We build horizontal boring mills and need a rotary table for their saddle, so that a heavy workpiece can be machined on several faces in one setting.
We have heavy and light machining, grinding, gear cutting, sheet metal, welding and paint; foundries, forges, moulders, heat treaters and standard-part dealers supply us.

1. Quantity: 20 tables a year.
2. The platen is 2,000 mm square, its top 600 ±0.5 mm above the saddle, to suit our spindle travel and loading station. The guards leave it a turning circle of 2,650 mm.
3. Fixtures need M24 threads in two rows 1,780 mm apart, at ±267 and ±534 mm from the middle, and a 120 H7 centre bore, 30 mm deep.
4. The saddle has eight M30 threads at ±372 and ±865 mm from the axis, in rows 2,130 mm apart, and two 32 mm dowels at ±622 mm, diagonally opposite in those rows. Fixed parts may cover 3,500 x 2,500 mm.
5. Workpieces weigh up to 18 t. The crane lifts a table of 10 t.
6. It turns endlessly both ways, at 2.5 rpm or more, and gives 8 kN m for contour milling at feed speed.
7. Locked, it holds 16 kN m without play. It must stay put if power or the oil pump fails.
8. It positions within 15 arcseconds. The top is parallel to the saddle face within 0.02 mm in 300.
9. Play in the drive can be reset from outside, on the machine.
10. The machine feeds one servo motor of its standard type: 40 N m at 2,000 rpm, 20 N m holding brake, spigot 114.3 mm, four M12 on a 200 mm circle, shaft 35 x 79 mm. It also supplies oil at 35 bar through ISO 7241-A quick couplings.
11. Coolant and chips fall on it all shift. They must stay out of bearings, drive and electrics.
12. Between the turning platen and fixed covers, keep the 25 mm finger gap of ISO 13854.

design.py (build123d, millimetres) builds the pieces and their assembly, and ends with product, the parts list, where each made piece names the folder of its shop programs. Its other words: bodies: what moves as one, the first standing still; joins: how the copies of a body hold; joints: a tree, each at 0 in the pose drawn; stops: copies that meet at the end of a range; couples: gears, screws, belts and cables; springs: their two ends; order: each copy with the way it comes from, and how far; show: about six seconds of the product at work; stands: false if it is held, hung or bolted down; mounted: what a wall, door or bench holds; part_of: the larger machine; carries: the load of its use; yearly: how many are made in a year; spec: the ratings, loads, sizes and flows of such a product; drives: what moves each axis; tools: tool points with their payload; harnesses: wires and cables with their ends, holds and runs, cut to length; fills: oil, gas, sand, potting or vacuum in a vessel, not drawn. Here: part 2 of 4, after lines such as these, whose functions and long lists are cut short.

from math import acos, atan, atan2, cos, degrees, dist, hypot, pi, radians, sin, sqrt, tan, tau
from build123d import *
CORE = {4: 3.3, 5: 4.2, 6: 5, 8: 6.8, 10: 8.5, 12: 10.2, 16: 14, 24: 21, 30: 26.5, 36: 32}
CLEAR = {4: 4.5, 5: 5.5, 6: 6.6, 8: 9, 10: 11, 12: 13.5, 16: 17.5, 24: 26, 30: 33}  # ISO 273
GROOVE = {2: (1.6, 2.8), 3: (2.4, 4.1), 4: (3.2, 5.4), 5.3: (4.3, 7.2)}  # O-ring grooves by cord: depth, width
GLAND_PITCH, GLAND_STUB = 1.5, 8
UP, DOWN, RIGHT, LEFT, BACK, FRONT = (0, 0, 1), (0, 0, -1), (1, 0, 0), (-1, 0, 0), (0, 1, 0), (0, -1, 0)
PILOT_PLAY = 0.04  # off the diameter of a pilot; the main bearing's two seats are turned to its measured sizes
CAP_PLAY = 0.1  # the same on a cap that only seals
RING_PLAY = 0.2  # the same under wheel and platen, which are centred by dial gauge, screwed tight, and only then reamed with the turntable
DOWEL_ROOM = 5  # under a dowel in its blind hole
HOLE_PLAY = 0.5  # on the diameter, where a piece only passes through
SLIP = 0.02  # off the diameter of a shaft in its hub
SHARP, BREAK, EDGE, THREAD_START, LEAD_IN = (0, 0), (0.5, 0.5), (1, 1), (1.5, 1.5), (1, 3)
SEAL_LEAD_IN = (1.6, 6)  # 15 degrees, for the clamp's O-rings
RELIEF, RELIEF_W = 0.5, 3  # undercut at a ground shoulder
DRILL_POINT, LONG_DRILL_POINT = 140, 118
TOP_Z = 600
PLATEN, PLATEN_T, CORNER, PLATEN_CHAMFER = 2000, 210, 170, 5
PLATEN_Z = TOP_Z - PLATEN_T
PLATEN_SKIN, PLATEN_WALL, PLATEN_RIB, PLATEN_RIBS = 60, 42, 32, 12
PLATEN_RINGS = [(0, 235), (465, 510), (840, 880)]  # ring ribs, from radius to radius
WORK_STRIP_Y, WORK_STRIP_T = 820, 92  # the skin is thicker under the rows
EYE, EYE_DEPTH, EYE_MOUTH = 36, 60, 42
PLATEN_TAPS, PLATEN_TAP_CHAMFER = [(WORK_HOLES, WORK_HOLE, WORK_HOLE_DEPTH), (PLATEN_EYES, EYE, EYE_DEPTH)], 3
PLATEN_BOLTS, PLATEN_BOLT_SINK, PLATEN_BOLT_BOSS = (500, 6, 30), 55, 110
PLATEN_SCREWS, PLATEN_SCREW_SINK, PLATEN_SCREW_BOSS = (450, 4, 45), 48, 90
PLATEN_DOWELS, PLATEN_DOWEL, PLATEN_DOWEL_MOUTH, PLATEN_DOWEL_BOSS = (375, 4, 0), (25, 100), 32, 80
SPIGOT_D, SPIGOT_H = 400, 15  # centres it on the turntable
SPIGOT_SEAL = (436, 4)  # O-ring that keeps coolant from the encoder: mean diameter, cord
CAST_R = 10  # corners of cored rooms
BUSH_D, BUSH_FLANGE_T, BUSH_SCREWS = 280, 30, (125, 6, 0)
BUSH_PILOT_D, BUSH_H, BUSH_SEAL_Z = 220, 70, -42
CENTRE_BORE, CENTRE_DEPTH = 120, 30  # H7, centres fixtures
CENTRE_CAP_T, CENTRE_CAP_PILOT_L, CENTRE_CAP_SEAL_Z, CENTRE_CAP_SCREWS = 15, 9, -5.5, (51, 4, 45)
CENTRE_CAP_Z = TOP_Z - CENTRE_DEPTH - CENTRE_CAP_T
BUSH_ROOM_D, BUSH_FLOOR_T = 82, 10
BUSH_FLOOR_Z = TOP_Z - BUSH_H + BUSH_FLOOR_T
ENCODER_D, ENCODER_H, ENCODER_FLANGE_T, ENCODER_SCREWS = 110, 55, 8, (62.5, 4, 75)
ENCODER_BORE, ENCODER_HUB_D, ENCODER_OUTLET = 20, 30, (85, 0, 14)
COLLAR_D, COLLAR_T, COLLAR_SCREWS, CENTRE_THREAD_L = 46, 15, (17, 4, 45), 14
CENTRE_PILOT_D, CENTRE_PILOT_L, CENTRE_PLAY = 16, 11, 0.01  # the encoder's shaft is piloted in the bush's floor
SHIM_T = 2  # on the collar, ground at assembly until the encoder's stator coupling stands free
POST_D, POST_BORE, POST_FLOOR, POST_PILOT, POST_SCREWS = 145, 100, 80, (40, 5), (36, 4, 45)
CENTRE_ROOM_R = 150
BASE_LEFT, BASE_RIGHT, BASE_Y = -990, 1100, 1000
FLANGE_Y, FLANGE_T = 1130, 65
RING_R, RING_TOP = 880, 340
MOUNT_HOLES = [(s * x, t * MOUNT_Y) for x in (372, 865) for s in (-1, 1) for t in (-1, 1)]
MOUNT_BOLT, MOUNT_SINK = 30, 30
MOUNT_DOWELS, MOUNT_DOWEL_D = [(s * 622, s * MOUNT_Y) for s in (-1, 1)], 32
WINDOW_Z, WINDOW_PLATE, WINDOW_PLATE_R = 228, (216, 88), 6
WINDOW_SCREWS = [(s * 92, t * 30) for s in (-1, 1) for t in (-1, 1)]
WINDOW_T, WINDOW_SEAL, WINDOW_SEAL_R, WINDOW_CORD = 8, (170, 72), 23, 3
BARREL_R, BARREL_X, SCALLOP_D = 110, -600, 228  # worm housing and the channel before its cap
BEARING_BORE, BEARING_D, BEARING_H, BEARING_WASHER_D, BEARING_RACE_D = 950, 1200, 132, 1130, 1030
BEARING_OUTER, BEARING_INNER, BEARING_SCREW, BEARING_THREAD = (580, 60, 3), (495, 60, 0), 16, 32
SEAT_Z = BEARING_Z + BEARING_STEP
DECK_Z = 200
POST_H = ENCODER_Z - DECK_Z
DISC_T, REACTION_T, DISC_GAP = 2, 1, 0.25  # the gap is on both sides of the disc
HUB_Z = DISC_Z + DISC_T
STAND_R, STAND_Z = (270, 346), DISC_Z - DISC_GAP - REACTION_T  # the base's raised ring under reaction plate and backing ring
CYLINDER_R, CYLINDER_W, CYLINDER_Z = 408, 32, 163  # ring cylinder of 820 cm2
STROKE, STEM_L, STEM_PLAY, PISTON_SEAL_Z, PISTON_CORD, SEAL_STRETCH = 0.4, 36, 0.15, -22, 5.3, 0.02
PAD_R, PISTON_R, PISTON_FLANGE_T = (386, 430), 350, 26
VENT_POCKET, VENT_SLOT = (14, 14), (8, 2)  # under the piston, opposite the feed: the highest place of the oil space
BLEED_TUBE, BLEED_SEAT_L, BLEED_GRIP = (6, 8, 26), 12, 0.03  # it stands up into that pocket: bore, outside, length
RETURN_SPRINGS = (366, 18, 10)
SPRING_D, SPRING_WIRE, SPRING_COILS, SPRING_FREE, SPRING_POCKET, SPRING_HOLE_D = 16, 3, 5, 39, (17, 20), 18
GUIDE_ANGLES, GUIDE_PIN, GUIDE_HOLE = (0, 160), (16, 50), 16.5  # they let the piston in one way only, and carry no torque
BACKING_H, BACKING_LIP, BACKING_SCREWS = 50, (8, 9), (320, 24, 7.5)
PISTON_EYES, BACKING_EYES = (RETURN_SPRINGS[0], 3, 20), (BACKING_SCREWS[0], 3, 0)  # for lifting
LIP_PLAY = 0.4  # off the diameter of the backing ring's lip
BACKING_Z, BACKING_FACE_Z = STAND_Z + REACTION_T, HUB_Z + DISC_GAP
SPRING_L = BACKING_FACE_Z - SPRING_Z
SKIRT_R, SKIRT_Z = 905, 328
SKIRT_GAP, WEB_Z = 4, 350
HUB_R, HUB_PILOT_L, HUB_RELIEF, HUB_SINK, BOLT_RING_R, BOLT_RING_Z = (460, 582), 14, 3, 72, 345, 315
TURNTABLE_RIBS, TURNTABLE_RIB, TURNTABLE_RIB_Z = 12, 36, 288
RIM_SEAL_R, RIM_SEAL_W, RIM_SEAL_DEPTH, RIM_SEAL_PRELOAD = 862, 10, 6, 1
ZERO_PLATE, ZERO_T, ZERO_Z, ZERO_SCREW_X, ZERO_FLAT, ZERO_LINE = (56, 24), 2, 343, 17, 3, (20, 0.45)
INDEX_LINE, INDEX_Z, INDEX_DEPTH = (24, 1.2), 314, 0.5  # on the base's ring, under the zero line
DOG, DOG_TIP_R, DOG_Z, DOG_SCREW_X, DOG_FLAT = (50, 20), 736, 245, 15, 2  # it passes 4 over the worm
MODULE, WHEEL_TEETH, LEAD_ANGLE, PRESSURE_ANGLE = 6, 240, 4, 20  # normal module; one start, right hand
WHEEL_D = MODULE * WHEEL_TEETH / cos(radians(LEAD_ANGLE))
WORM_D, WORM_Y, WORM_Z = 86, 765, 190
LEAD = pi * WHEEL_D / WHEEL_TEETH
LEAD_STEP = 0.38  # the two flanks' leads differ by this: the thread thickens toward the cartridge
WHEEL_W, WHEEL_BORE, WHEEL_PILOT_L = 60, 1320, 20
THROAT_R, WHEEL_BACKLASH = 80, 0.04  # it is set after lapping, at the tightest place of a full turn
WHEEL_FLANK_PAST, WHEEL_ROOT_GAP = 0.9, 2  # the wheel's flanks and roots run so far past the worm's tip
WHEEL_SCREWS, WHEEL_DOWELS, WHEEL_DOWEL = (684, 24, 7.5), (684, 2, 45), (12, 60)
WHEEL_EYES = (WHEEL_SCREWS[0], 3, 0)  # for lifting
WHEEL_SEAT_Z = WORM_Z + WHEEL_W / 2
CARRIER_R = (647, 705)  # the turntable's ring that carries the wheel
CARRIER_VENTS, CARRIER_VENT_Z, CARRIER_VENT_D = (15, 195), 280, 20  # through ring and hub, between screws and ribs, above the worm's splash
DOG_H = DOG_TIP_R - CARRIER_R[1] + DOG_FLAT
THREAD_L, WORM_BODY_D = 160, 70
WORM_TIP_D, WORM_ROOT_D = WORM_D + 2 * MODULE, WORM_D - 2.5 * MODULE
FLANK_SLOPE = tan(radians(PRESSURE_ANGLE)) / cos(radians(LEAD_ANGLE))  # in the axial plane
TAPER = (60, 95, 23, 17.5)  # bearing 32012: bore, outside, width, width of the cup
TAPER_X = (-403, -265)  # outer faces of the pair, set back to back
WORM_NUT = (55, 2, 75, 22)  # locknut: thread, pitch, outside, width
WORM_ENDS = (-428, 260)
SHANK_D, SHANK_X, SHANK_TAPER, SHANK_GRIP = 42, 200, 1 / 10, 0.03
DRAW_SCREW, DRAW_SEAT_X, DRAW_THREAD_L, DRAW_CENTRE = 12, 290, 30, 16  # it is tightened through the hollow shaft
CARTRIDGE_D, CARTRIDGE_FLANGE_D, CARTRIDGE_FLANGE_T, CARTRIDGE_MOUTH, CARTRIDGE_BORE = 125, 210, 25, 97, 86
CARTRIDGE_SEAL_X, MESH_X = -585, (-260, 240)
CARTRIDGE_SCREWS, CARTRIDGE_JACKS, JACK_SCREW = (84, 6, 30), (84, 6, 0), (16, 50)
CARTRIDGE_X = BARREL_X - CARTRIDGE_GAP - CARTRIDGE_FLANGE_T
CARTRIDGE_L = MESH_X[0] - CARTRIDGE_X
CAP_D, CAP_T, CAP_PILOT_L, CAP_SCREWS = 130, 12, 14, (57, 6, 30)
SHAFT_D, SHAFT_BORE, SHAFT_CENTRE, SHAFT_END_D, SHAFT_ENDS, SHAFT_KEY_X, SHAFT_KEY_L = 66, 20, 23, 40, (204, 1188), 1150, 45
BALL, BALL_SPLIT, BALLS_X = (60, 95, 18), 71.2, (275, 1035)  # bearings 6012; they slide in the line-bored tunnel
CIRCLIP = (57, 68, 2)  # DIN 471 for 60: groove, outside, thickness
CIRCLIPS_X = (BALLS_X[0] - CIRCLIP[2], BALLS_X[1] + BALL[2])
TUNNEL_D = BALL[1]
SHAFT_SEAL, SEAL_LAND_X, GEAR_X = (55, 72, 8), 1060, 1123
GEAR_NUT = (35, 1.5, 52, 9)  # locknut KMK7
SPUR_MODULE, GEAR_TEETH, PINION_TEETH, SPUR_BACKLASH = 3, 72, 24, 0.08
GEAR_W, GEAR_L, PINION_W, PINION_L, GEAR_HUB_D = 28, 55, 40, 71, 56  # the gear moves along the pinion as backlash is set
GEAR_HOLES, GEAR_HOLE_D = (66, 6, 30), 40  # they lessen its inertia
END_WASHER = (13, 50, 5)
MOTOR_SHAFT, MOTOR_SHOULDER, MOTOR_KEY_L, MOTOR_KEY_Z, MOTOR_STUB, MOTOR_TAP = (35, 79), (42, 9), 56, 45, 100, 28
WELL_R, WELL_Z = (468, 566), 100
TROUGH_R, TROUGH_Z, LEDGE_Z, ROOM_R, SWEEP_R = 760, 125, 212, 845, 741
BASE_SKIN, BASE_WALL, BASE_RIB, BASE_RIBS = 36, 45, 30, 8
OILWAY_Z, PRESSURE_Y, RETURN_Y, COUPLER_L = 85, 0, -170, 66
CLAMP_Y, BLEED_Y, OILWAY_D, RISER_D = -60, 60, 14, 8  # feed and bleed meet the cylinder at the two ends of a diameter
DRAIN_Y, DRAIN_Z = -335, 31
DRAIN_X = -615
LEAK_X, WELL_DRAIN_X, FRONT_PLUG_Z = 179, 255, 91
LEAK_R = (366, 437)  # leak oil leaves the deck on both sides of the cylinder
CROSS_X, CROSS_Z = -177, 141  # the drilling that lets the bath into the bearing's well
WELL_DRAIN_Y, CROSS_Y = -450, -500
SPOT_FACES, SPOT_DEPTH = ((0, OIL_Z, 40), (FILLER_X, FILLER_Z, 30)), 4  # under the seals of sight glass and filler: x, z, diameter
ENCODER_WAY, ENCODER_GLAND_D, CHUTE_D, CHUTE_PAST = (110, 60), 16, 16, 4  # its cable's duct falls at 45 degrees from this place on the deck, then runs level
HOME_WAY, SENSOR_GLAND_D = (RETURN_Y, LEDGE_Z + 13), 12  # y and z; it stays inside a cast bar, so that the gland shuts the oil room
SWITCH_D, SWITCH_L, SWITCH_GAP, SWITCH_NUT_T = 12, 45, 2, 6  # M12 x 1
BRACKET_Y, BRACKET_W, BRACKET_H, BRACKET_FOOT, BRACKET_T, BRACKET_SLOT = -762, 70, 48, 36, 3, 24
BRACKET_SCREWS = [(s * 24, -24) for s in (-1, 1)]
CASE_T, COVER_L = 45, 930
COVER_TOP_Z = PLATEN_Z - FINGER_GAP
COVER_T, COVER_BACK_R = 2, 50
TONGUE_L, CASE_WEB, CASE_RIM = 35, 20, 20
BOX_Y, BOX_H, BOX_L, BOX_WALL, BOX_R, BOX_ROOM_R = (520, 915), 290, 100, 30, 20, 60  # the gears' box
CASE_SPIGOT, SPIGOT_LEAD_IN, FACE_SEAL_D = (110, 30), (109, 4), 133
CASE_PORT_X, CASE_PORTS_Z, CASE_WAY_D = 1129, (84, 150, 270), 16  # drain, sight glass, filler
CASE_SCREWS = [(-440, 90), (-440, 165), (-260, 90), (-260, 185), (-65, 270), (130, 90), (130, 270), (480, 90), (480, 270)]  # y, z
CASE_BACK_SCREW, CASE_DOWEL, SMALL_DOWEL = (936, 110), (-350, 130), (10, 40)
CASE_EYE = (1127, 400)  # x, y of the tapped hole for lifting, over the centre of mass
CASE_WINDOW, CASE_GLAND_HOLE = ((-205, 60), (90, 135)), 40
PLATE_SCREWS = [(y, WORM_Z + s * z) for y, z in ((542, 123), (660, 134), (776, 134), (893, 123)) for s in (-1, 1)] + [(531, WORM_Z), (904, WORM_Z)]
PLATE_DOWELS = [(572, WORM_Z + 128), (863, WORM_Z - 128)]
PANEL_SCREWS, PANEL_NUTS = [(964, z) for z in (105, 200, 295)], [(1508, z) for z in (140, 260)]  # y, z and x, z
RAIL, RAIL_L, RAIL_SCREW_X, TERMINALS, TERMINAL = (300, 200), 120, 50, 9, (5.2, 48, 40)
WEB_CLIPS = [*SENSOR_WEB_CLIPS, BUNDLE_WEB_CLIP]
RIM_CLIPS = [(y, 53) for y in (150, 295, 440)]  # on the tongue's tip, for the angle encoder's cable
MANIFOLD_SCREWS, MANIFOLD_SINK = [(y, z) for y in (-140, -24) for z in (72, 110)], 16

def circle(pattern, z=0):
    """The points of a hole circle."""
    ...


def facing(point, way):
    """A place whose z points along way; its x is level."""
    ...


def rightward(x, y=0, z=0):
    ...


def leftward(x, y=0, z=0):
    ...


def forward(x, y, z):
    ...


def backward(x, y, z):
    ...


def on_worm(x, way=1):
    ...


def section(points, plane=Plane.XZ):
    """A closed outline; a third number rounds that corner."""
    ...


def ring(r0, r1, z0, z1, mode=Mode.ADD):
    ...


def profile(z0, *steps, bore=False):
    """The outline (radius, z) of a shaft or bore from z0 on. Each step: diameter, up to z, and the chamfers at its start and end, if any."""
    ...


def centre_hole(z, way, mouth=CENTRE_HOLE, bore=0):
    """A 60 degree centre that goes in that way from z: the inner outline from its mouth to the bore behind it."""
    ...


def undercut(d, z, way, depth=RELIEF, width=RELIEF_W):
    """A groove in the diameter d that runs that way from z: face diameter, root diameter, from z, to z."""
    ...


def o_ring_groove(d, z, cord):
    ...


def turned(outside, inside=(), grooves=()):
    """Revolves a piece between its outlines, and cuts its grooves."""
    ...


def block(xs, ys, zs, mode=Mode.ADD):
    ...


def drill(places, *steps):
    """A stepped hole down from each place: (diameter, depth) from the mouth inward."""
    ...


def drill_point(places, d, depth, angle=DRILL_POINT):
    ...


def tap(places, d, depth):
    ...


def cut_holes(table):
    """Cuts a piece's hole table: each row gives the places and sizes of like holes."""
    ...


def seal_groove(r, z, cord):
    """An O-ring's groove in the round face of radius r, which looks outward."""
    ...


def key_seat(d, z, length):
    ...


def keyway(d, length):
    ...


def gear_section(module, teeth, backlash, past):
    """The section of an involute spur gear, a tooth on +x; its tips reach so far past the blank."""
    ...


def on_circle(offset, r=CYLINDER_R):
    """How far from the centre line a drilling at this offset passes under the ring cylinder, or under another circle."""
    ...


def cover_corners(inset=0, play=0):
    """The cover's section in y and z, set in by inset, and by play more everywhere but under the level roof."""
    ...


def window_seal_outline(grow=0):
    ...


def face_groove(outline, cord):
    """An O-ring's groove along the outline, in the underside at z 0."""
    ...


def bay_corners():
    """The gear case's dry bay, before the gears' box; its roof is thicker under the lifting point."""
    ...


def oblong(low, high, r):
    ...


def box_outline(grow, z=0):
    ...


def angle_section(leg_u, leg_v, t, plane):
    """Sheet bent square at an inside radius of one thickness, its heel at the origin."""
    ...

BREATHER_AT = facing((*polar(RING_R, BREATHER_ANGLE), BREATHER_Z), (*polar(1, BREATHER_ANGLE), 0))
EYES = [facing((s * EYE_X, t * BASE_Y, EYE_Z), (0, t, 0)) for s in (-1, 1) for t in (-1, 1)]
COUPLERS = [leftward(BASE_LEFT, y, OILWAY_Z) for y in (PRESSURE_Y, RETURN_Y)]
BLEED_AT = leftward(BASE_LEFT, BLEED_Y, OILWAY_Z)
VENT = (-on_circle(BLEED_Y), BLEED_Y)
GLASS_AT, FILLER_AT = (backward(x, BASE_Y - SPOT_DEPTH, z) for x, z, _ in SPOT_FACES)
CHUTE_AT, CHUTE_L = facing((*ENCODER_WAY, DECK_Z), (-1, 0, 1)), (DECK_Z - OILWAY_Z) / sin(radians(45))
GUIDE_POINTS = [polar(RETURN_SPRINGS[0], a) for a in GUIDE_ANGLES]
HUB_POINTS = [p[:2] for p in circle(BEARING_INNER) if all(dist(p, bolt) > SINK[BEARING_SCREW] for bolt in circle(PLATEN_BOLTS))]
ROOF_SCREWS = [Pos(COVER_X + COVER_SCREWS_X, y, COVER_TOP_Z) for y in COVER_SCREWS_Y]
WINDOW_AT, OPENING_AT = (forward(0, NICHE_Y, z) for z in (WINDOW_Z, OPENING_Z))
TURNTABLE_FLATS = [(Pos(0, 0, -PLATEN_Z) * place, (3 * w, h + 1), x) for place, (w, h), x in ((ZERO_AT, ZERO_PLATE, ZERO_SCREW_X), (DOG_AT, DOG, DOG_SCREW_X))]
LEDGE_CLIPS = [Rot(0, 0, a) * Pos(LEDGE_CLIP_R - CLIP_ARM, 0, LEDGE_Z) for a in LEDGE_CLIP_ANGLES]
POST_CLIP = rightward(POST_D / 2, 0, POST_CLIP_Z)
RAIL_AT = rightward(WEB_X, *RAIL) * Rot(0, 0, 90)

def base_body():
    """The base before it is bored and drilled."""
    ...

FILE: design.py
def base_holes():
    """All but the flanges' holes."""
    def gland(d, depth):
        return (d, GLAND_STUB + 2 * GLAND_PITCH), (d - GLAND_PITCH, depth)

    tunnel_mouth = BASE_RIGHT - CASE_SPIGOT[1] - 1
    return {
        # the worm's bores, cut with one bar that is borne at both ends; the post's seat; spot faces
        "bored": [([on_worm(BASE_LEFT, -1)], (SCALLOP_D, BARREL_X - BASE_LEFT), (CARTRIDGE_D, MESH_X[1] - BASE_LEFT)),
                  ([on_worm(BASE_RIGHT)], (CASE_SPIGOT[0], BASE_RIGHT - tunnel_mouth), (TUNNEL_D, BASE_RIGHT - MESH_X[1])),
                  ([(0, 0, DECK_Z)], (POST_PILOT[0], POST_PILOT[1] + 1)),
                  *[([backward(x, BASE_Y, z)], (d, SPOT_DEPTH)) for x, z, d in SPOT_FACES]],
        "lead_ins": [([on_worm(x, way)], d) for x, way, d in ((BARREL_X, -1, CARTRIDGE_D), (tunnel_mouth, 1, TUNNEL_D), (BASE_RIGHT, 1, CASE_SPIGOT[0]))],
        "counterbored": [([(*p, FLANGE_T) for p in MOUNT_HOLES], MOUNT_BOLT, FLANGE_T, MOUNT_SINK)],
        "reamed": [([(*p, FLANGE_T) for p in MOUNT_DOWELS], (MOUNT_DOWEL_D, FLANGE_T)),
                   ([(*p, DECK_Z) for p in GUIDE_POINTS], (GUIDE_PIN[0], GUIDE_PIN[1] / 2)),
                   ([(*VENT, CYLINDER_Z)], (BLEED_TUBE[1], BLEED_SEAT_L)),
                   ([rightward(BASE_RIGHT, *CASE_DOWEL)], (SMALL_DOWEL[0], SMALL_DOWEL[1] / 2))],
        # mouths of the lifting points; the encoder cable's chute; feed and bleed of the ring cylinder; drains of deck, trough and well; the three lines from the manifold
        "drilled": [(EYES, (EYE_MOUTH, 3)),
                    ([CHUTE_AT * Pos(0, 0, CHUTE_D)], (CHUTE_D, CHUTE_D + CHUTE_L + CHUTE_PAST)),
                    ([(on_circle(CLAMP_Y), CLAMP_Y, CYLINDER_Z)], (RISER_D, CYLINDER_Z - OILWAY_Z)),
                    ([(*VENT, CYLINDER_Z - BLEED_SEAT_L)], (RISER_D - 2, CYLINDER_Z - BLEED_SEAT_L - OILWAY_Z)),
                    ([(LEAK_X, -on_circle(LEAK_X, r), DECK_Z) for r in LEAK_R], (RISER_D + 2, DECK_Z - FRONT_PLUG_Z)),
                    ([(DRAIN_X, DRAIN_Y, TROUGH_Z)], (OILWAY_D - 2, TROUGH_Z - DRAIN_Z)),
                    ([(WELL_DRAIN_X, WELL_DRAIN_Y, WELL_Z)], (RISER_D, WELL_Z - FRONT_PLUG_Z)),
                    ([rightward(BASE_RIGHT, y, OILWAY_Z) for y in (PRESSURE_Y, RETURN_Y)], (OILWAY_D, BASE_RIGHT)),
                    ([rightward(BASE_RIGHT, CLAMP_Y, OILWAY_Z)], (OILWAY_D, BASE_RIGHT - on_circle(CLAMP_Y) + RISER_D))],
        "tapped": [(EYES, EYE, EYE_DEPTH),
                   ([WINDOW_AT * Pos(*p) for p in WINDOW_SCREWS], 10, 20),
                   ([on_worm(BARREL_X, -1) * Pos(p) for p in circle(CARTRIDGE_SCREWS)], 12, 30),
                   (circle(BEARING_OUTER, SEAT_Z), BEARING_SCREW, 30),
                   (circle(BACKING_SCREWS, STAND_Z), 16, 36),
                   (circle(POST_SCREWS, DECK_Z), 10, 23),
                   ([(x, BRACKET_Y + y, LEDGE_Z) for x, y in BRACKET_SCREWS], 6, 15),
                   (LEDGE_CLIPS, 5, 11),
                   ([rightward(BASE_RIGHT, *p) for p in [*CASE_SCREWS, CASE_BACK_SCREW]], 12, 24),
                   ([rightward(BASE_RIGHT, *p) for p in MANIFOLD_SCREWS], 8, 19)],
        # pressure and return, bleed, the three drains, the bath's way into the well, sight glass and filler, breather
        "ports": [(COUPLERS, "G3/8", (OILWAY_D, OILWAY_D - BASE_LEFT)),
                  ([BLEED_AT], "G1/4", (RISER_D, VENT[0] - BASE_LEFT + RISER_D)),
                  ([forward(LEAK_X, -BASE_Y, FRONT_PLUG_Z)], "G3/8", (RISER_D, BASE_Y - on_circle(LEAK_X, LEAK_R[0]) + RISER_D)),
                  ([leftward(BASE_LEFT, DRAIN_Y, DRAIN_Z)], "G3/8", (OILWAY_D, DRAIN_X - BASE_LEFT + RISER_D)),
                  ([forward(WELL_DRAIN_X, -BASE_Y, FRONT_PLUG_Z)], "G1/4", (RISER_D + 2, BASE_Y + WELL_DRAIN_Y + RISER_D)),
                  ([forward(CROSS_X, -BASE_Y, CROSS_Z)], "G1/4", (RISER_D, BASE_Y + CROSS_Y)),
                  ([GLASS_AT, FILLER_AT], "G1/2", (OILWAY_D, BASE_Y - WORM_Y)),
                  ([BREATHER_AT], "G1/4", (RISER_D, BASE_SKIN))],
        "glands": [([rightward(BASE_RIGHT, ENCODER_WAY[1], OILWAY_Z)], *gland(ENCODER_GLAND_D, BASE_RIGHT - ENCODER_WAY[0] - DECK_Z + OILWAY_Z)),
                   ([rightward(BASE_RIGHT, *HOME_WAY)], *gland(SENSOR_GLAND_D, BASE_RIGHT - TROUGH_R))],
    }


def make_base():
    with BuildPart() as base:
        add(base_body())
        seal_groove(CYLINDER_R - CYLINDER_W / 2, DECK_Z + PISTON_SEAL_Z, PISTON_CORD)
        ring(RIM_SEAL_R - RIM_SEAL_W / 2, RIM_SEAL_R + RIM_SEAL_W / 2, RING_TOP - RIM_SEAL_DEPTH, RING_TOP, Mode.SUBTRACT)
        with BuildSketch(Plane(forward(0, -RING_R, INDEX_Z))):
            SlotOverall(*INDEX_LINE, rotation=90)
        extrude(amount=-INDEX_DEPTH, mode=Mode.SUBTRACT)
        cut_holes(base_holes())
        drill_point([CHUTE_AT], CHUTE_D, CHUTE_L + CHUTE_PAST, LONG_DRILL_POINT)
    return base.part


def window_plate_holes():
    return {"drilled": [([facing((*p, 0), DOWN) for p in WINDOW_SCREWS], (CLEAR[10], WINDOW_T))]}


def make_window_plate():
    with BuildPart() as plate:
        with BuildSketch():
            RectangleRounded(*WINDOW_PLATE, WINDOW_PLATE_R)
        extrude(amount=WINDOW_T)
        face_groove(window_seal_outline, WINDOW_CORD)
        cut_holes(window_plate_holes())
    return plate.part


def make_switch_bracket():
    with BuildPart() as bracket:
        extrude(angle_section(BRACKET_FOOT, BRACKET_H, BRACKET_T, Plane(leftward(0))), amount=BRACKET_W / 2, both=True)
        with BuildSketch(Plane.XZ):
            with Locations((0, DOG_Z - LEDGE_Z)):
                SlotCenterToCenter(BRACKET_SLOT, SWITCH_D + HOLE_PLAY)
        extrude(amount=BRACKET_T, mode=Mode.SUBTRACT)
        drill([(*p, BRACKET_T) for p in BRACKET_SCREWS], (CLEAR[6], BRACKET_T))
    return bracket.part


# ================================================================ what turns
def platen_outline():
    with BuildSketch() as outline:
        Rectangle(PLATEN, PLATEN)
        chamfer(outline.vertices(), CORNER)
    return outline.sketch


def platen_body(stock=0):
    """The ribbed plate without its holes, with so much stock on its outer faces."""
    with BuildPart() as body:
        with BuildSketch(Plane.XY.offset(-stock)):
            add(platen_outline())
            if stock:
                offset(amount=stock, kind=Kind.INTERSECTION)
        extrude(amount=PLATEN_T + 2 * stock)

        # cells between ring ribs, radial ribs and bosses
        with BuildSketch(Plane.XY.offset(-stock)) as cells:
            add(platen_outline())
            offset(amount=-PLATEN_WALL, kind=Kind.INTERSECTION)
            for inner, outer in reversed(PLATEN_RINGS):
                Circle(outer, mode=Mode.SUBTRACT)
                if inner:
                    Circle(inner)
            with PolarLocations(0, PLATEN_RIBS):
                Rectangle(PLATEN, PLATEN_RIB, align=(Align.MIN, Align.CENTER), mode=Mode.SUBTRACT)
            with PolarLocations(*PLATEN_SCREWS):
                Rectangle(PLATEN, PLATEN_RIB, align=(Align.MIN, Align.CENTER), mode=Mode.SUBTRACT)
            for pattern, d in ((PLATEN_BOLTS, PLATEN_BOLT_BOSS), (PLATEN_SCREWS, PLATEN_SCREW_BOSS), (PLATEN_DOWELS, PLATEN_DOWEL_BOSS)):
                with PolarLocations(*pattern):
                    Circle(d / 2, mode=Mode.SUBTRACT)
            fillet(cells.vertices(), CAST_R)
        extrude(amount=PLATEN_T - PLATEN_SKIN + stock, mode=Mode.SUBTRACT)
        with BuildSketch(Plane.XY.offset(PLATEN_T - WORK_STRIP_T)):
            add(platen_outline())
            Rectangle(PLATEN, 2 * WORK_STRIP_Y, mode=Mode.SUBTRACT)
        extrude(amount=WORK_STRIP_T - PLATEN_SKIN)
    return body.part


def platen_bore():
    """From below: recess for the spigot, room of the encoder, pilot and seat of the bush."""
    return profile(0, (SPIGOT_D, SPIGOT_H + 2, LEAD_IN, SHARP), (2 * CENTRE_ROOM_R, PLATEN_T - BUSH_H),
                   (BUSH_PILOT_D, PLATEN_T - BUSH_FLANGE_T, SHARP, LEAD_IN), (BUSH_D + 1, PLATEN_T, SHARP, EDGE), bore=True)


def platen_holes():
    return {
        "counterbored": [(circle(PLATEN_BOLTS, PLATEN_T), 30, PLATEN_T, PLATEN_BOLT_SINK), (circle(PLATEN_SCREWS, PLATEN_T), 24, PLATEN_T, PLATEN_SCREW_SINK)],
        "drilled": [(circle(PLATEN_DOWELS, PLATEN_T), (PLATEN_DOWEL_MOUTH, PLATEN_T - PLATEN_DOWEL[1] / 2))],
        "dowelled": [(circle(PLATEN_DOWELS, PLATEN_DOWEL[1] / 2), (PLATEN_DOWEL[0], PLATEN_DOWEL[1] / 2))],
        "tapped": [(circle(BUSH_SCREWS, PLATEN_T - BUSH_FLANGE_T), 10, 24)],
    }


def make_platen():
    with BuildPart() as platen:
        add(platen_body())
        for face in (platen.faces().sort_by(Axis.Z)[k] for k in (0, -1)):
            chamfer(face.outer_wire().edges(), PLATEN_CHAMFER)
        revolve(section([(0, 0), *platen_bore(), (0, PLATEN_T)]), Axis.Z, mode=Mode.SUBTRACT)
        cut_holes(platen_holes())
        for places, d, depth in PLATEN_TAPS:
            tap(places, d, depth)
            with Locations(*places):
                CounterSinkHole(CORE[d] / 2, d / 2 + PLATEN_TAP_CHAMFER, depth, 90)
    return platen.part


def turntable_faces():
    """The turned faces in the half section: bore, spigot, top, skirt and seal land; the wheel's seat; the bearing's seat."""
    hub, web, seat, skirt = (z - PLATEN_Z for z in (HUB_Z, WEB_Z, WHEEL_SEAT_Z, SKIRT_Z))
    spigot, wheel = ((d - RING_PLAY) / 2 for d in (SPIGOT_D, WHEEL_BORE))
    pilot, lip = (BEARING_WASHER_D + PILOT_PLAY) / 2, RING_R + SKIRT_GAP
    return ([(CENTRE_ROOM_R, web), (CENTRE_ROOM_R, SPIGOT_H), (spigot - 3, SPIGOT_H), (spigot, SPIGOT_H - 3), (spigot, 0), (SKIRT_R - 2, 0), (SKIRT_R, -2),
             (SKIRT_R, skirt), (lip, skirt), (lip, web), (ROOM_R, web)],
            [(CARRIER_R[1], seat), (wheel, seat), (wheel, seat - WHEEL_PILOT_L + 2), (wheel - 2, seat - WHEEL_PILOT_L), (CARRIER_R[0], seat - WHEEL_PILOT_L)],
            [(HUB_R[1], hub - HUB_PILOT_L), (pilot + LEAD_IN[0], hub - HUB_PILOT_L), (pilot, hub - HUB_PILOT_L + LEAD_IN[1]), (pilot, hub),
             (BEARING_BORE / 2, hub), (BEARING_BORE / 2 - HUB_RELIEF, hub + HUB_RELIEF), (HUB_R[0], hub + HUB_RELIEF)])


def turntable_body():
    """Its origin is the middle of the face that carries the platen."""
    web, bolt_ring, rib = (z - PLATEN_Z for z in (WEB_Z, BOLT_RING_Z, TURNTABLE_RIB_Z))
    top, wheel_seat, bearing_seat = turntable_faces()
    r = CAST_R
    with BuildPart() as body:
        revolve(section([*top, (CARRIER_R[1], web, r), *wheel_seat, (CARRIER_R[0], web, r), (HUB_R[1], web, r), *bearing_seat,
                         (HUB_R[0], bolt_ring, r), (BOLT_RING_R, bolt_ring, r), (BOLT_RING_R, web, r)]), Axis.Z)
        with BuildSketch(Plane.XY.offset(rib)):
            with PolarLocations(HUB_R[1] - r, TURNTABLE_RIBS):
                Rectangle(CARRIER_R[0] - HUB_R[1] + 2 * r, TURNTABLE_RIB, align=(Align.MIN, Align.CENTER))
        extrude(amount=web - rib + r)
    return body.part


def turntable_holes():
    seat = WHEEL_SEAT_Z - PLATEN_Z
    return {
        "counterbored": [([(*p, 0) for p in HUB_POINTS], BEARING_SCREW, PLATEN_Z - HUB_Z, HUB_SINK)],
        "drilled": [([Rot(0, 0, a) * rightward(CARRIER_R[1] + 1, 0, CARRIER_VENT_Z - PLATEN_Z) for a in CARRIER_VENTS], (CARRIER_VENT_D, CARRIER_R[1] - HUB_R[0] + CAST_R))],
        "dowelled": [(circle(PLATEN_DOWELS), (PLATEN_DOWEL[0], PLATEN_DOWEL[1] / 2 + DOWEL_ROOM)),
                     ([facing(p, DOWN) for p in circle(WHEEL_DOWELS, seat)], (WHEEL_DOWEL[0], WHEEL_DOWEL[1] / 2 + DOWEL_ROOM))],
        "tapped": [(circle(PLATEN_BOLTS), 30, 52), (circle(PLATEN_SCREWS), 24, 44),
                   ([facing(p, DOWN) for p in circle(WHEEL_SCREWS, seat)], 12, 27),
                   ([place * Pos(s * x, 0) for place, _, x in TURNTABLE_FLATS for s in (-1, 1)], 6, 12)],
    }


def make_turntable():
    depth, width = GROOVE[SPIGOT_SEAL[1]]
    with BuildPart() as turntable:
        add(turntable_body())
        ring((SPIGOT_SEAL[0] - width) / 2, (SPIGOT_SEAL[0] + width) / 2, -depth, 0, Mode.SUBTRACT)
        for place, size, _ in TURNTABLE_FLATS:
            with Locations(place):
                Box(*size, 5, align=(Align.CENTER, Align.CENTER, Align.MIN), mode=Mode.SUBTRACT)
        cut_holes(turntable_holes())
    return turntable.part


def wheel_holes():
    return {"counterbored": [([facing(p, DOWN) for p in circle(WHEEL_SCREWS, -WHEEL_W / 2)], 12, WHEEL_W)],
            "dowelled": [([facing(p, DOWN) for p in circle(WHEEL_DOWELS, -WHEEL_W / 2)], (WHEEL_DOWEL[0], WHEEL_W))],
            "tapped": [([facing(p, DOWN) for p in circle(WHEEL_EYES, -WHEEL_W / 2)], 10, 20)]}


def wheel_tip_r(z):
    """The radius of the wheel's hollow rim at the height z."""
    return WHEEL_D / 2 + MODULE + THROAT_R - sqrt(THROAT_R**2 - z**2)


def wheel_flank(side, z, y):
    """The point of the wheel that one side of the worm's thread touches at the height z and at y."""
    lead, reach = LEAD + side * LEAD_STEP / 2, WORM_Y - y
    pitch_r, r = WHEEL_TEETH * lead / tau, hypot(reach, z)
    x = flank_z((side < 0) - atan2(z, reach) / tau, side, r) - side * WHEEL_BACKLASH / 2
    contact_x = (y - pitch_r) / (side * FLANK_SLOPE * reach / r + lead / tau * z / r**2)
    return Vector(contact_x, y, z).rotate(Axis.Z, degrees((contact_x - x) / pitch_r))


def wheel_section(z):
    """The wheel's teeth in the level section at the height z, with rounded roots."""
    foot, tip, pitch = WORM_Y - sqrt((WORM_TIP_D / 2 + WHEEL_FLANK_PAST) ** 2 - z**2), wheel_tip_r(z), 360 / WHEEL_TEETH

    def flank(side):
        top = tip
        for _ in range(6):
            top -= hypot(*tuple(wheel_flank(side, z, top))[:2]) - tip
        return Edge.make_spline([wheel_flank(side, z, y) for y in (top, (top + foot) / 2, foot)], parameters=[0, 0.5, 1])

    left, right = flank(1), flank(-1)
    bottom = (right @ 1 + left @ 1) / 2 + (right % 1 + left % 1).normalized() * (WHEEL_ROOT_GAP - WHEEL_FLANK_PAST)
    root = Edge.make_spline([right @ 1, bottom, left @ 1], parameters=[0, 0.5, 1])
    land = Edge.make_line(left @ 0, (right @ 0).rotate(Axis.Z, pitch))
    return Face(Wire([edge.rotate(Axis.Z, k * pitch) for k in range(WHEEL_TEETH) for edge in (right, root, left, land)]))


def make_worm_wheel():
    """Its throated teeth wrap round the worm and bear on it in lines."""
    with BuildPart() as wheel:
        loft([wheel_section(WHEEL_W * k / 4) for k in range(-2, 3)], clean=False)
        Hole(WHEEL_BORE / 2, WHEEL_W)
        cut_holes(wheel_holes())
    return wheel.part


def make_zero_plate():
    with BuildPart() as plate:
        with BuildSketch():
            RectangleRounded(*ZERO_PLATE, 2)
            with GridLocations(2 * ZERO_SCREW_X, 0, 2, 1):
                Circle(CLEAR[6] / 2, mode=Mode.SUBTRACT)
        extrude(amount=ZERO_T)
        with BuildSketch(Plane.XY.offset(ZERO_T)):
            Rectangle(*ZERO_LINE, rotation=90)  # the engraved zero line
        extrude(amount=-0.3, mode=Mode.SUBTRACT)
    return plate.part


def dog_holes():
    return {"counterbored": [([(s * DOG_SCREW_X, 0, DOG_H) for s in (-1, 1)], 6, DOG_H)]}


def make_home_dog():
    with BuildPart() as dog:
        Box(*DOG, DOG_H, align=(Align.CENTER, Align.CENTER, Align.MIN))
        cut_holes(dog_holes())
    return dog.part


# ================================================================ clamp
def ground_land(r, length, way, edge):
    """A ground diameter under a shoulder at z 0, from below: lead-in, land, undercut. The metal lies that way from it."""
    root = r + way * RELIEF
    return [(r + way * edge[0], -length), (r, edge[1] - length), (r, -RELIEF_W), (root, RELIEF - RELIEF_W), (root, -RELIEF), (r, 0)]


def piston_faces():
    """The piston's inner and outer side in the half section, from below."""
    inner, outer = CYLINDER_R - CYLINDER_W / 2 + STEM_PLAY, CYLINDER_R + CYLINDER_W / 2 - STEM_PLAY
    pad = STAND_Z - STROKE - DECK_Z
    return ([*ground_land(inner, STEM_L, 1, SEAL_LEAD_IN), (PISTON_R, 0), (PISTON_R, PISTON_FLANGE_T),
             (PAD_R[0] - EDGE[0], PISTON_FLANGE_T), (PAD_R[0], PISTON_FLANGE_T + EDGE[1]), (PAD_R[0], pad)],
            [*ground_land(outer, STEM_L, -1, SEAL_LEAD_IN), (PAD_R[1], 0), (PAD_R[1], pad)])


def piston_holes():
    return {"drilled": [(circle(RETURN_SPRINGS, PISTON_FLANGE_T), SPRING_POCKET), ([(*p, PISTON_FLANGE_T) for p in GUIDE_POINTS], (GUIDE_HOLE, PISTON_FLANGE_T)),
                        ([facing((*VENT, -STEM_L), DOWN)], VENT_POCKET)],
            "tapped": [(circle(PISTON_EYES, PISTON_FLANGE_T), 10, 17)]}


def vent_slot():
    """It crosses the stem's end, and leads the air from under both seals to the pocket: x, y and z, each from and to."""
    # its floor ends in the mouth of the lead-in, and passes the inner O-ring without touching it
    (x, y), (width, depth) = VENT, VENT_SLOT
    return (x - CYLINDER_W, x + CYLINDER_W), (y - width / 2, y + width / 2), (-STEM_L - 1, depth - STEM_L)


def make_clamp_piston():
    """Its origin is the middle of the face that rests on the deck."""
    inside, outside = piston_faces()
    with BuildPart() as piston:
        revolve(section(outside + inside[::-1]), Axis.Z)
        seal_groove(CYLINDER_R + CYLINDER_W / 2 - STEM_PLAY, PISTON_SEAL_Z, PISTON_CORD)
        block(*vent_slot(), Mode.SUBTRACT)
        cut_holes(piston_holes())
    return piston.part


def bleed_tube_faces():
    """Its origin is at the upper end, and z points down."""
    bore, outside, length = BLEED_TUBE
    return profile(0, (outside + BLEED_GRIP, length, SHARP, BREAK)), profile(0, (bore, length))


def make_bleed_tube():
    with BuildPart() as tube:
        turned(*bleed_tube_faces())
    return tube.part


def make_return_spring():
    with BuildPart() as spring:
        ring(SPRING_D / 2 - SPRING_WIRE, SPRING_D / 2, 0, SPRING_L)
    return spring.part


def make_reaction_plate():
    """It takes the torque of the disc's lower face to the base without play, and bends with the stroke."""
    with BuildPart() as plate:
        with BuildSketch():
            Circle(PAD_R[1])
            Circle(STAND_R[0], mode=Mode.SUBTRACT)
            for pattern, d in ((BACKING_SCREWS, CLEAR[16]), (RETURN_SPRINGS, SPRING_HOLE_D)):
                with PolarLocations(*pattern):
                    Circle(d / 2, mode=Mode.SUBTRACT)
        extrude(amount=REACTION_T)
    return plate.part


def make_brake_disc():
    with BuildPart() as disc:
        with BuildSketch():
            Circle((BEARING_WASHER_D - HOLE_PLAY) / 2)
            Circle(PAD_R[0], mode=Mode.SUBTRACT)
            with Locations(*HUB_POINTS):
                Circle(CLEAR[BEARING_SCREW] / 2, mode=Mode.SUBTRACT)
        extrude(amount=DISC_T)
    return disc.part


def backing_faces():
    """The backing ring's inner and outer side in the half section, from below; its foot lies on z 0."""
    face, lip = BACKING_FACE_Z - BACKING_Z, STAND_R[0] - LIP_PLAY / 2
    bore = STAND_R[0] - BACKING_LIP[0]
    return ([(bore, -BACKING_LIP[1]), (bore, BACKING_H - 3), (bore + 3, BACKING_H)],
            [*ground_land(lip, BACKING_LIP[1], -1, EDGE), (STAND_R[1], 0), (STAND_R[1], face - 2), (STAND_R[1] + 2, face),
             (PAD_R[1], face), (PAD_R[1], BACKING_H - 3), (PAD_R[1] - 3, BACKING_H)])


def backing_holes():
    return {"counterbored": [(circle(BACKING_SCREWS, BACKING_H), 16, BACKING_H)], "tapped": [(circle(BACKING_EYES, BACKING_H), 12, 22)]}


def make_backing_ring():
    inside, outside = backing_faces()
    with BuildPart() as backing:
        revolve(section(outside + inside[::-1]), Axis.Z)
        cut_holes(backing_holes())
    return backing.part


# ================================================================ centre
def post_faces():
    return (profile(-POST_PILOT[1], (POST_PILOT[0] - PILOT_PLAY, 0, EDGE, SHARP), (POST_D, POST_H, EDGE, EDGE)),
            profile(-POST_PILOT[1], (0, POST_FLOOR), (POST_BORE, POST_H, SHARP, BREAK), bore=True))


def post_holes():
    return {"drilled": [([facing(p, DOWN) for p in circle(POST_SCREWS)], (CLEAR[10], POST_FLOOR))],
            "tapped": [(circle(ENCODER_SCREWS, POST_H), 5, 10), ([Pos(0, 0, -DECK_Z) * POST_CLIP], 5, 11)]}


def make_encoder_post():
    with BuildPart() as post:
        turned(*post_faces())
        cut_holes(post_holes())
    return post.part


def centre_shaft_faces():
    """Thread M20 x 1, the encoder's seat, collar, pilot."""
    tip, top = -ENCODER_H - CENTRE_THREAD_L, COLLAR_T + CENTRE_PILOT_L
    return (profile(tip, (ENCODER_BORE - CENTRE_PLAY, 0, EDGE, SHARP), (COLLAR_D, COLLAR_T, BREAK, BREAK), (CENTRE_PILOT_D - CENTRE_PLAY, top, SHARP, LEAD_IN)),
            centre_hole(tip, 1) + centre_hole(top, -1),
            [undercut(ENCODER_BORE, -ENCODER_H, 1, 1), undercut(ENCODER_BORE, 0, -1), undercut(CENTRE_PILOT_D, COLLAR_T, 1, width=SHIM_T)])


def centre_shaft_holes():
    return {"tapped": [(circle(COLLAR_SCREWS, COLLAR_T), 5, 10)]}


def make_centre_shaft():
    """Its origin is under the collar."""
    with BuildPart() as shaft:
        turned(*centre_shaft_faces())
        cut_holes(centre_shaft_holes())
    return shaft.part


def make_centre_shim():
    with BuildPart() as shim:
        with BuildSketch():
            Circle(COLLAR_D / 2)
            Circle((CENTRE_PILOT_D + HOLE_PLAY) / 2, mode=Mode.SUBTRACT)
            with PolarLocations(*COLLAR_SCREWS):
                Circle(CLEAR[5] / 2, mode=Mode.SUBTRACT)
        extrude(amount=SHIM_T)
    return shim.part


def bush_faces():
    return (profile(-BUSH_H, (BUSH_PILOT_D - CENTRE_PLAY, -BUSH_FLANGE_T, LEAD_IN, SHARP), (BUSH_D, 0, EDGE, EDGE)),
            profile(-BUSH_H, (CENTRE_PILOT_D, BUSH_FLOOR_Z - TOP_Z, BREAK, SHARP), (BUSH_ROOM_D, CENTRE_CAP_Z - TOP_Z, SHARP, LEAD_IN), (CENTRE_BORE, 0, SHARP, LEAD_IN), bore=True),
            [o_ring_groove(BUSH_PILOT_D, BUSH_SEAL_Z, 3), undercut(BUSH_PILOT_D, -BUSH_FLANGE_T, -1), undercut(CENTRE_BORE, CENTRE_CAP_Z - TOP_Z, 1, -RELIEF)])


def bush_holes():
    return {"counterbored": [(circle(BUSH_SCREWS), 10, BUSH_FLANGE_T)],
            "drilled": [([facing(p, DOWN) for p in circle(COLLAR_SCREWS, -BUSH_H)], (CLEAR[5], BUSH_FLOOR_T))],
            "tapped": [(circle(CENTRE_CAP_SCREWS, CENTRE_CAP_Z - TOP_Z), 5, 9)]}


def make_centre_bush():
    """Its origin is in the platen's top."""
    with BuildPart() as bush:
        turned(*bush_faces())
        cut_holes(bush_holes())
    return bush.part

def centre_cap_faces():
    """The seal sits on the pilot, inside the screws."""
    return (profile(-CENTRE_CAP_PILOT_L, (BUSH_ROOM_D - CAP_PLAY, 0, BREAK, SHARP), (CENTRE_BORE - HOLE_PLAY, CENTRE_CAP_T, EDGE, EDGE)), [],
            [o_ring_groove(BUSH_ROOM_D, CENTRE_CAP_SEAL_Z, 2)])


def centre_cap_holes():
    """The middle hole takes a puller."""
    return {"counterbored": [(circle(CENTRE_CAP_SCREWS, CENTRE_CAP_T), 5, CENTRE_CAP_T)], "tapped": [([(0, 0, CENTRE_CAP_T)], 6, 12)]}


def make_centre_cap():
    with BuildPart() as cap:
        turned(*centre_cap_faces())
        cut_holes(centre_cap_holes())
    return cap.part


# ================================================================ worm drive: z of each piece lies along the machine's x
def flank_z(turn, side, r):
    """Where one side of the worm's groove lies at the radius r, so many turns from the middle."""
    return turn * (LEAD + side * LEAD_STEP / 2) + side * (LEAD / 4 + (r - WORM_D / 2) * FLANK_SLOPE)


def thread_gap(turn):
    """The worm's groove in the axial plane."""
    root, mouth = WORM_ROOT_D / 2, WORM_TIP_D / 2 + 1
    return section([(r, flank_z(turn, side, r)) for r, side in ((root, -1), (mouth, -1), (mouth, 1), (root, 1))]).face()


def shank_r(x):
    return (SHANK_D - (x - SHANK_X) * SHANK_TAPER) / 2


def worm_faces():
    """Locknut's thread, the taper bearings' seats with a waist between them, body, thread, body, taper shank."""
    half, (outer, inner), (nut, pitch, *_), (start, end) = THREAD_L / 2, TAPER_X, WORM_NUT, WORM_ENDS
    ramp, seat = ((WORM_TIP_D - WORM_BODY_D) / 2,) * 2, TAPER[2] + 2
    outside = profile(start, (nut, outer + pitch, THREAD_START, SHARP), (TAPER[0], inner, BREAK, SHARP), (WORM_BODY_D, -half, BREAK, SHARP),
                      (WORM_TIP_D, half, ramp, ramp), (WORM_BODY_D, SHANK_X, SHARP, EDGE))
    outside += [*[(shank_r(x), x) for x in (SHANK_X, end - LEAD_IN[1])], (shank_r(end) - LEAD_IN[0], end)]
    grooves = [undercut(nut, outer + pitch, -1, 1.5, 2 * pitch), undercut(TAPER[0], outer + seat, 1, width=inner - outer - 2 * seat), undercut(TAPER[0], inner, -1),
               undercut(SHANK_D, SHANK_X, 1)]
    return outside, centre_hole(start, 1) + centre_hole(end, -1, DRAW_CENTRE), grooves


def worm_holes():
    return {"tapped": [([(0, 0, WORM_ENDS[1])], DRAW_SCREW, DRAW_THREAD_L)]}


def make_worm():
    """Its origin is the middle of the mesh. After nitriding, flanks, seats and shank are ground in one holding between its centres."""
    with BuildPart() as worm:
        turned(*worm_faces())
        turns = round(THREAD_L / 2 / LEAD) + 1
        for turn in (k - 0.5 for k in range(-turns, turns + 1)):
            path = Edge.make_helix(LEAD, LEAD, WORM_D / 2, center=(0, 0, turn * LEAD))
            sweep([thread_gap(turn), thread_gap(turn + 1)], path, multisection=True, is_frenet=True, mode=Mode.SUBTRACT)
        cut_holes(worm_holes())
    return worm.part


def cartridge_faces():
    """The cups bear on the two ends of the narrow bore."""
    shoulders = (TAPER_X[0] + TAPER[2] - CARTRIDGE_X, TAPER_X[1] - TAPER[2] - CARTRIDGE_X)
    return (profile(0, (CARTRIDGE_FLANGE_D, CARTRIDGE_FLANGE_T, EDGE, EDGE), (CARTRIDGE_D - PILOT_PLAY, CARTRIDGE_L, SHARP, LEAD_IN)),
            profile(0, (CARTRIDGE_MOUTH, TAPER_X[0] - CARTRIDGE_X, LEAD_IN, SHARP), (TAPER[1], shoulders[0], LEAD_IN, SHARP), (CARTRIDGE_BORE, shoulders[1]),
                    (TAPER[1], CARTRIDGE_L, SHARP, LEAD_IN), bore=True),
            [undercut(CARTRIDGE_D, CARTRIDGE_FLANGE_T, 1), o_ring_groove(CARTRIDGE_D, CARTRIDGE_SEAL_X - CARTRIDGE_X, 3),
             *[undercut(TAPER[1], z, way, -RELIEF) for z, way in zip(shoulders, (-1, 1))]])


def cartridge_holes():
    screws, jacks, cap = ([facing(p, DOWN) for p in circle(pattern)] for pattern in (CARTRIDGE_SCREWS, CARTRIDGE_JACKS, CAP_SCREWS))
    return {"drilled": [(screws, (CLEAR[12], CARTRIDGE_FLANGE_T))], "tapped": [(jacks, JACK_SCREW[0], CARTRIDGE_FLANGE_T), (cap, 6, 14)]}


def make_worm_cartridge():
    with BuildPart() as cartridge:
        turned(*cartridge_faces())
        cut_holes(cartridge_holes())
    return cartridge.part


def worm_cap_faces():
    return (profile(-CAP_PILOT_L, (CARTRIDGE_MOUTH - CAP_PLAY, 0, LEAD_IN, SHARP), (CAP_D, CAP_T, EDGE, EDGE)), [],
            [o_ring_groove(CARTRIDGE_MOUTH, -CAP_PILOT_L / 2, 3)])


def worm_cap_holes():
    """The middle hole takes a puller."""
    return {"counterbored": [(circle(CAP_SCREWS, CAP_T), 6, CAP_T)], "tapped": [([(0, 0, CAP_T)], 8, 14)]}


def make_worm_cap():
    with BuildPart() as cap:
        turned(*worm_cap_faces())
        cut_holes(worm_cap_holes())
    return cap.part


def drive_shaft_faces():
    """Outside: nose, bearing's seat, body, bearing's seat, seal land, gear's seat, locknut's thread. Inside: taper socket, the draw screw's seat, the way of its key."""
    (start, end), (nut, pitch, *_), gear_end = SHAFT_ENDS, GEAR_NUT, GEAR_X + GEAR_L
    shoulders, floor = (BALLS_X[0] + BALL[2], BALLS_X[1]), WORM_ENDS[1] + start - SHANK_X
    outside = profile(start, (BALL[0] - 1, CIRCLIPS_X[0] - 5, EDGE, SHARP), (BALL[0], shoulders[0], BREAK, SHARP), (SHAFT_D, shoulders[1], BREAK, BREAK),
                      (BALL[0], SEAL_LAND_X, SHARP, BREAK), (SHAFT_SEAL[0], GEAR_X, SHARP, LEAD_IN), (SHAFT_END_D - SLIP, gear_end - 2 * pitch, SHARP, BREAK), (nut, end, SHARP, EDGE))
    socket = [(shank_r(x) - SHANK_GRIP / 2, x) for x in (start + EDGE[1], floor)]
    inside = [(socket[0][0] + EDGE[0], start), *socket, *profile(floor, (CLEAR[DRAW_SCREW], DRAW_SEAT_X)), (SHAFT_BORE / 2, DRAW_SEAT_X),
              *centre_hole(end, -1, SHAFT_CENTRE, SHAFT_BORE)]
    clips = [(BALL[0], CIRCLIP[0], x - 0.05, x + CIRCLIP[2] + 0.05) for x in CIRCLIPS_X]
    grooves = [clips[0], undercut(BALL[0], shoulders[0], -1), undercut(BALL[0], shoulders[1], 1), clips[1],
               undercut(SHAFT_SEAL[0], SEAL_LAND_X, 1), undercut(SHAFT_END_D, GEAR_X, 1), undercut(nut, gear_end, -1, 1.25, 2 * pitch)]
    return outside, inside, grooves


def make_drive_shaft():
    """Its origin is the worm's."""
    with BuildPart() as shaft:
        turned(*drive_shaft_faces())
        key_seat(SHAFT_END_D, SHAFT_KEY_X, SHAFT_KEY_L)
    return shaft.part


def gear_faces(teeth, width, length, bore):
    """The blank of a spur gear: hub, then rim."""
    return (profile(0, (GEAR_HUB_D, length - width, BREAK, SHARP), (SPUR_MODULE * (teeth + 2), length, EDGE, EDGE)),
            profile(0, (bore, length, EDGE, EDGE), bore=True))


def spur_gear(teeth, width, length, bore):
    turned(*gear_faces(teeth, width, length, bore))
    extrude(gear_section(SPUR_MODULE, teeth, SPUR_BACKLASH, past=0.2), amount=length, dir=UP, mode=Mode.INTERSECT)
    keyway(bore, length)


def gear_holes():
    return {"drilled": [(circle(GEAR_HOLES, GEAR_L), (GEAR_HOLE_D, GEAR_W))]}


def make_gear():
    with BuildPart() as gear:
        spur_gear(GEAR_TEETH, GEAR_W, GEAR_L, SHAFT_END_D)
        cut_holes(gear_holes())
    return gear.part


def make_pinion():
    with BuildPart() as pinion:
        spur_gear(PINION_TEETH, PINION_W, PINION_L, MOTOR_SHAFT[0])
    return pinion.part


def end_washer_faces():
    bore, outside, thickness = END_WASHER
    return profile(0, (outside, thickness, SHARP, EDGE)), profile(0, (bore, thickness))


def make_end_washer():
    with BuildPart() as washer:
        turned(*end_washer_faces())
    return washer.part


def gear_case_body(stock=0):
    """Wall, dry bay, gears' box and spigot, with so much stock on their faces. x and y are the machine's y and z; z = 0 lies on the base's end."""
    with BuildPart() as body:
        extrude(section(cover_corners(-stock), Plane.XY.offset(-stock)), amount=CASE_T + TONGUE_L + 2 * stock)
        extrude(section(bay_corners(), Plane.XY.offset(CASE_WEB + stock)), amount=BOX_L, mode=Mode.SUBTRACT)
        extrude(box_outline(BOX_WALL), amount=BOX_L + stock)
        extrude(box_outline(0, CASE_WEB + stock), amount=BOX_L, mode=Mode.SUBTRACT)
        extrude(section(oblong(*CASE_WINDOW, 8), Plane.XY), amount=CASE_T, both=True, mode=Mode.SUBTRACT)
        with Locations((WORM_Y, WORM_Z)):
            Cylinder((CASE_SPIGOT[0] - PILOT_PLAY) / 2 + stock, CASE_SPIGOT[1] + stock, align=(Align.CENTER, Align.CENTER, Align.MAX))
    return body.part


def gear_case_holes():
    tongue, own = CASE_T + TONGUE_L, rightward(BASE_RIGHT).inverse()
    return {
        # the drive shaft's seal goes in and out on the gears' side
        "bored": [([(WORM_Y, WORM_Z, CASE_WEB)], SHAFT_SEAL[1:], (BALL[0] + 4, CASE_WEB + CASE_SPIGOT[1]))],
        "lead_ins": [([(WORM_Y, WORM_Z, CASE_WEB)], SHAFT_SEAL[1])],
        "counterbored": [([(*CASE_BACK_SCREW, tongue)], 12, tongue, tongue - CASE_WEB)],
        "drilled": [([(*p, CASE_WEB) for p in CASE_SCREWS], (CLEAR[12], CASE_WEB)), ([(*HOME_WAY, CASE_WEB)], (CASE_GLAND_HOLE, CASE_WEB))],
        "reamed": [([(*p, BOX_L) for p in PLATE_DOWELS], (SMALL_DOWEL[0], SMALL_DOWEL[1] / 2)), ([(*CASE_DOWEL, CASE_WEB)], (SMALL_DOWEL[0], CASE_WEB))],
        "tapped": [([(*p, BOX_L) for p in PLATE_SCREWS], 8, 17),
                   ([own * place * Pos(0, 0, -COVER_T) for place in ROOF_SCREWS], 6, 12),
                   ([(*p, tongue) for p in PANEL_SCREWS], 6, 15),
                   ([own * Pos(*CASE_EYE, COVER_TOP_Z)], 12, 22),
                   ([own * RAIL_AT * Pos(s * RAIL_SCREW_X, 0) for s in (-1, 1)] + [(*p, CASE_WEB) for p in WEB_CLIPS] + [(*p, tongue) for p in RIM_CLIPS], 5, 11)],
        "ports": [([own * backward(CASE_PORT_X, BASE_Y, z) for z in CASE_PORTS_Z], "G1/2", (CASE_WAY_D, BASE_Y - BOX_Y[1] + BOX_WALL + BOX_ROOM_R))],
    }
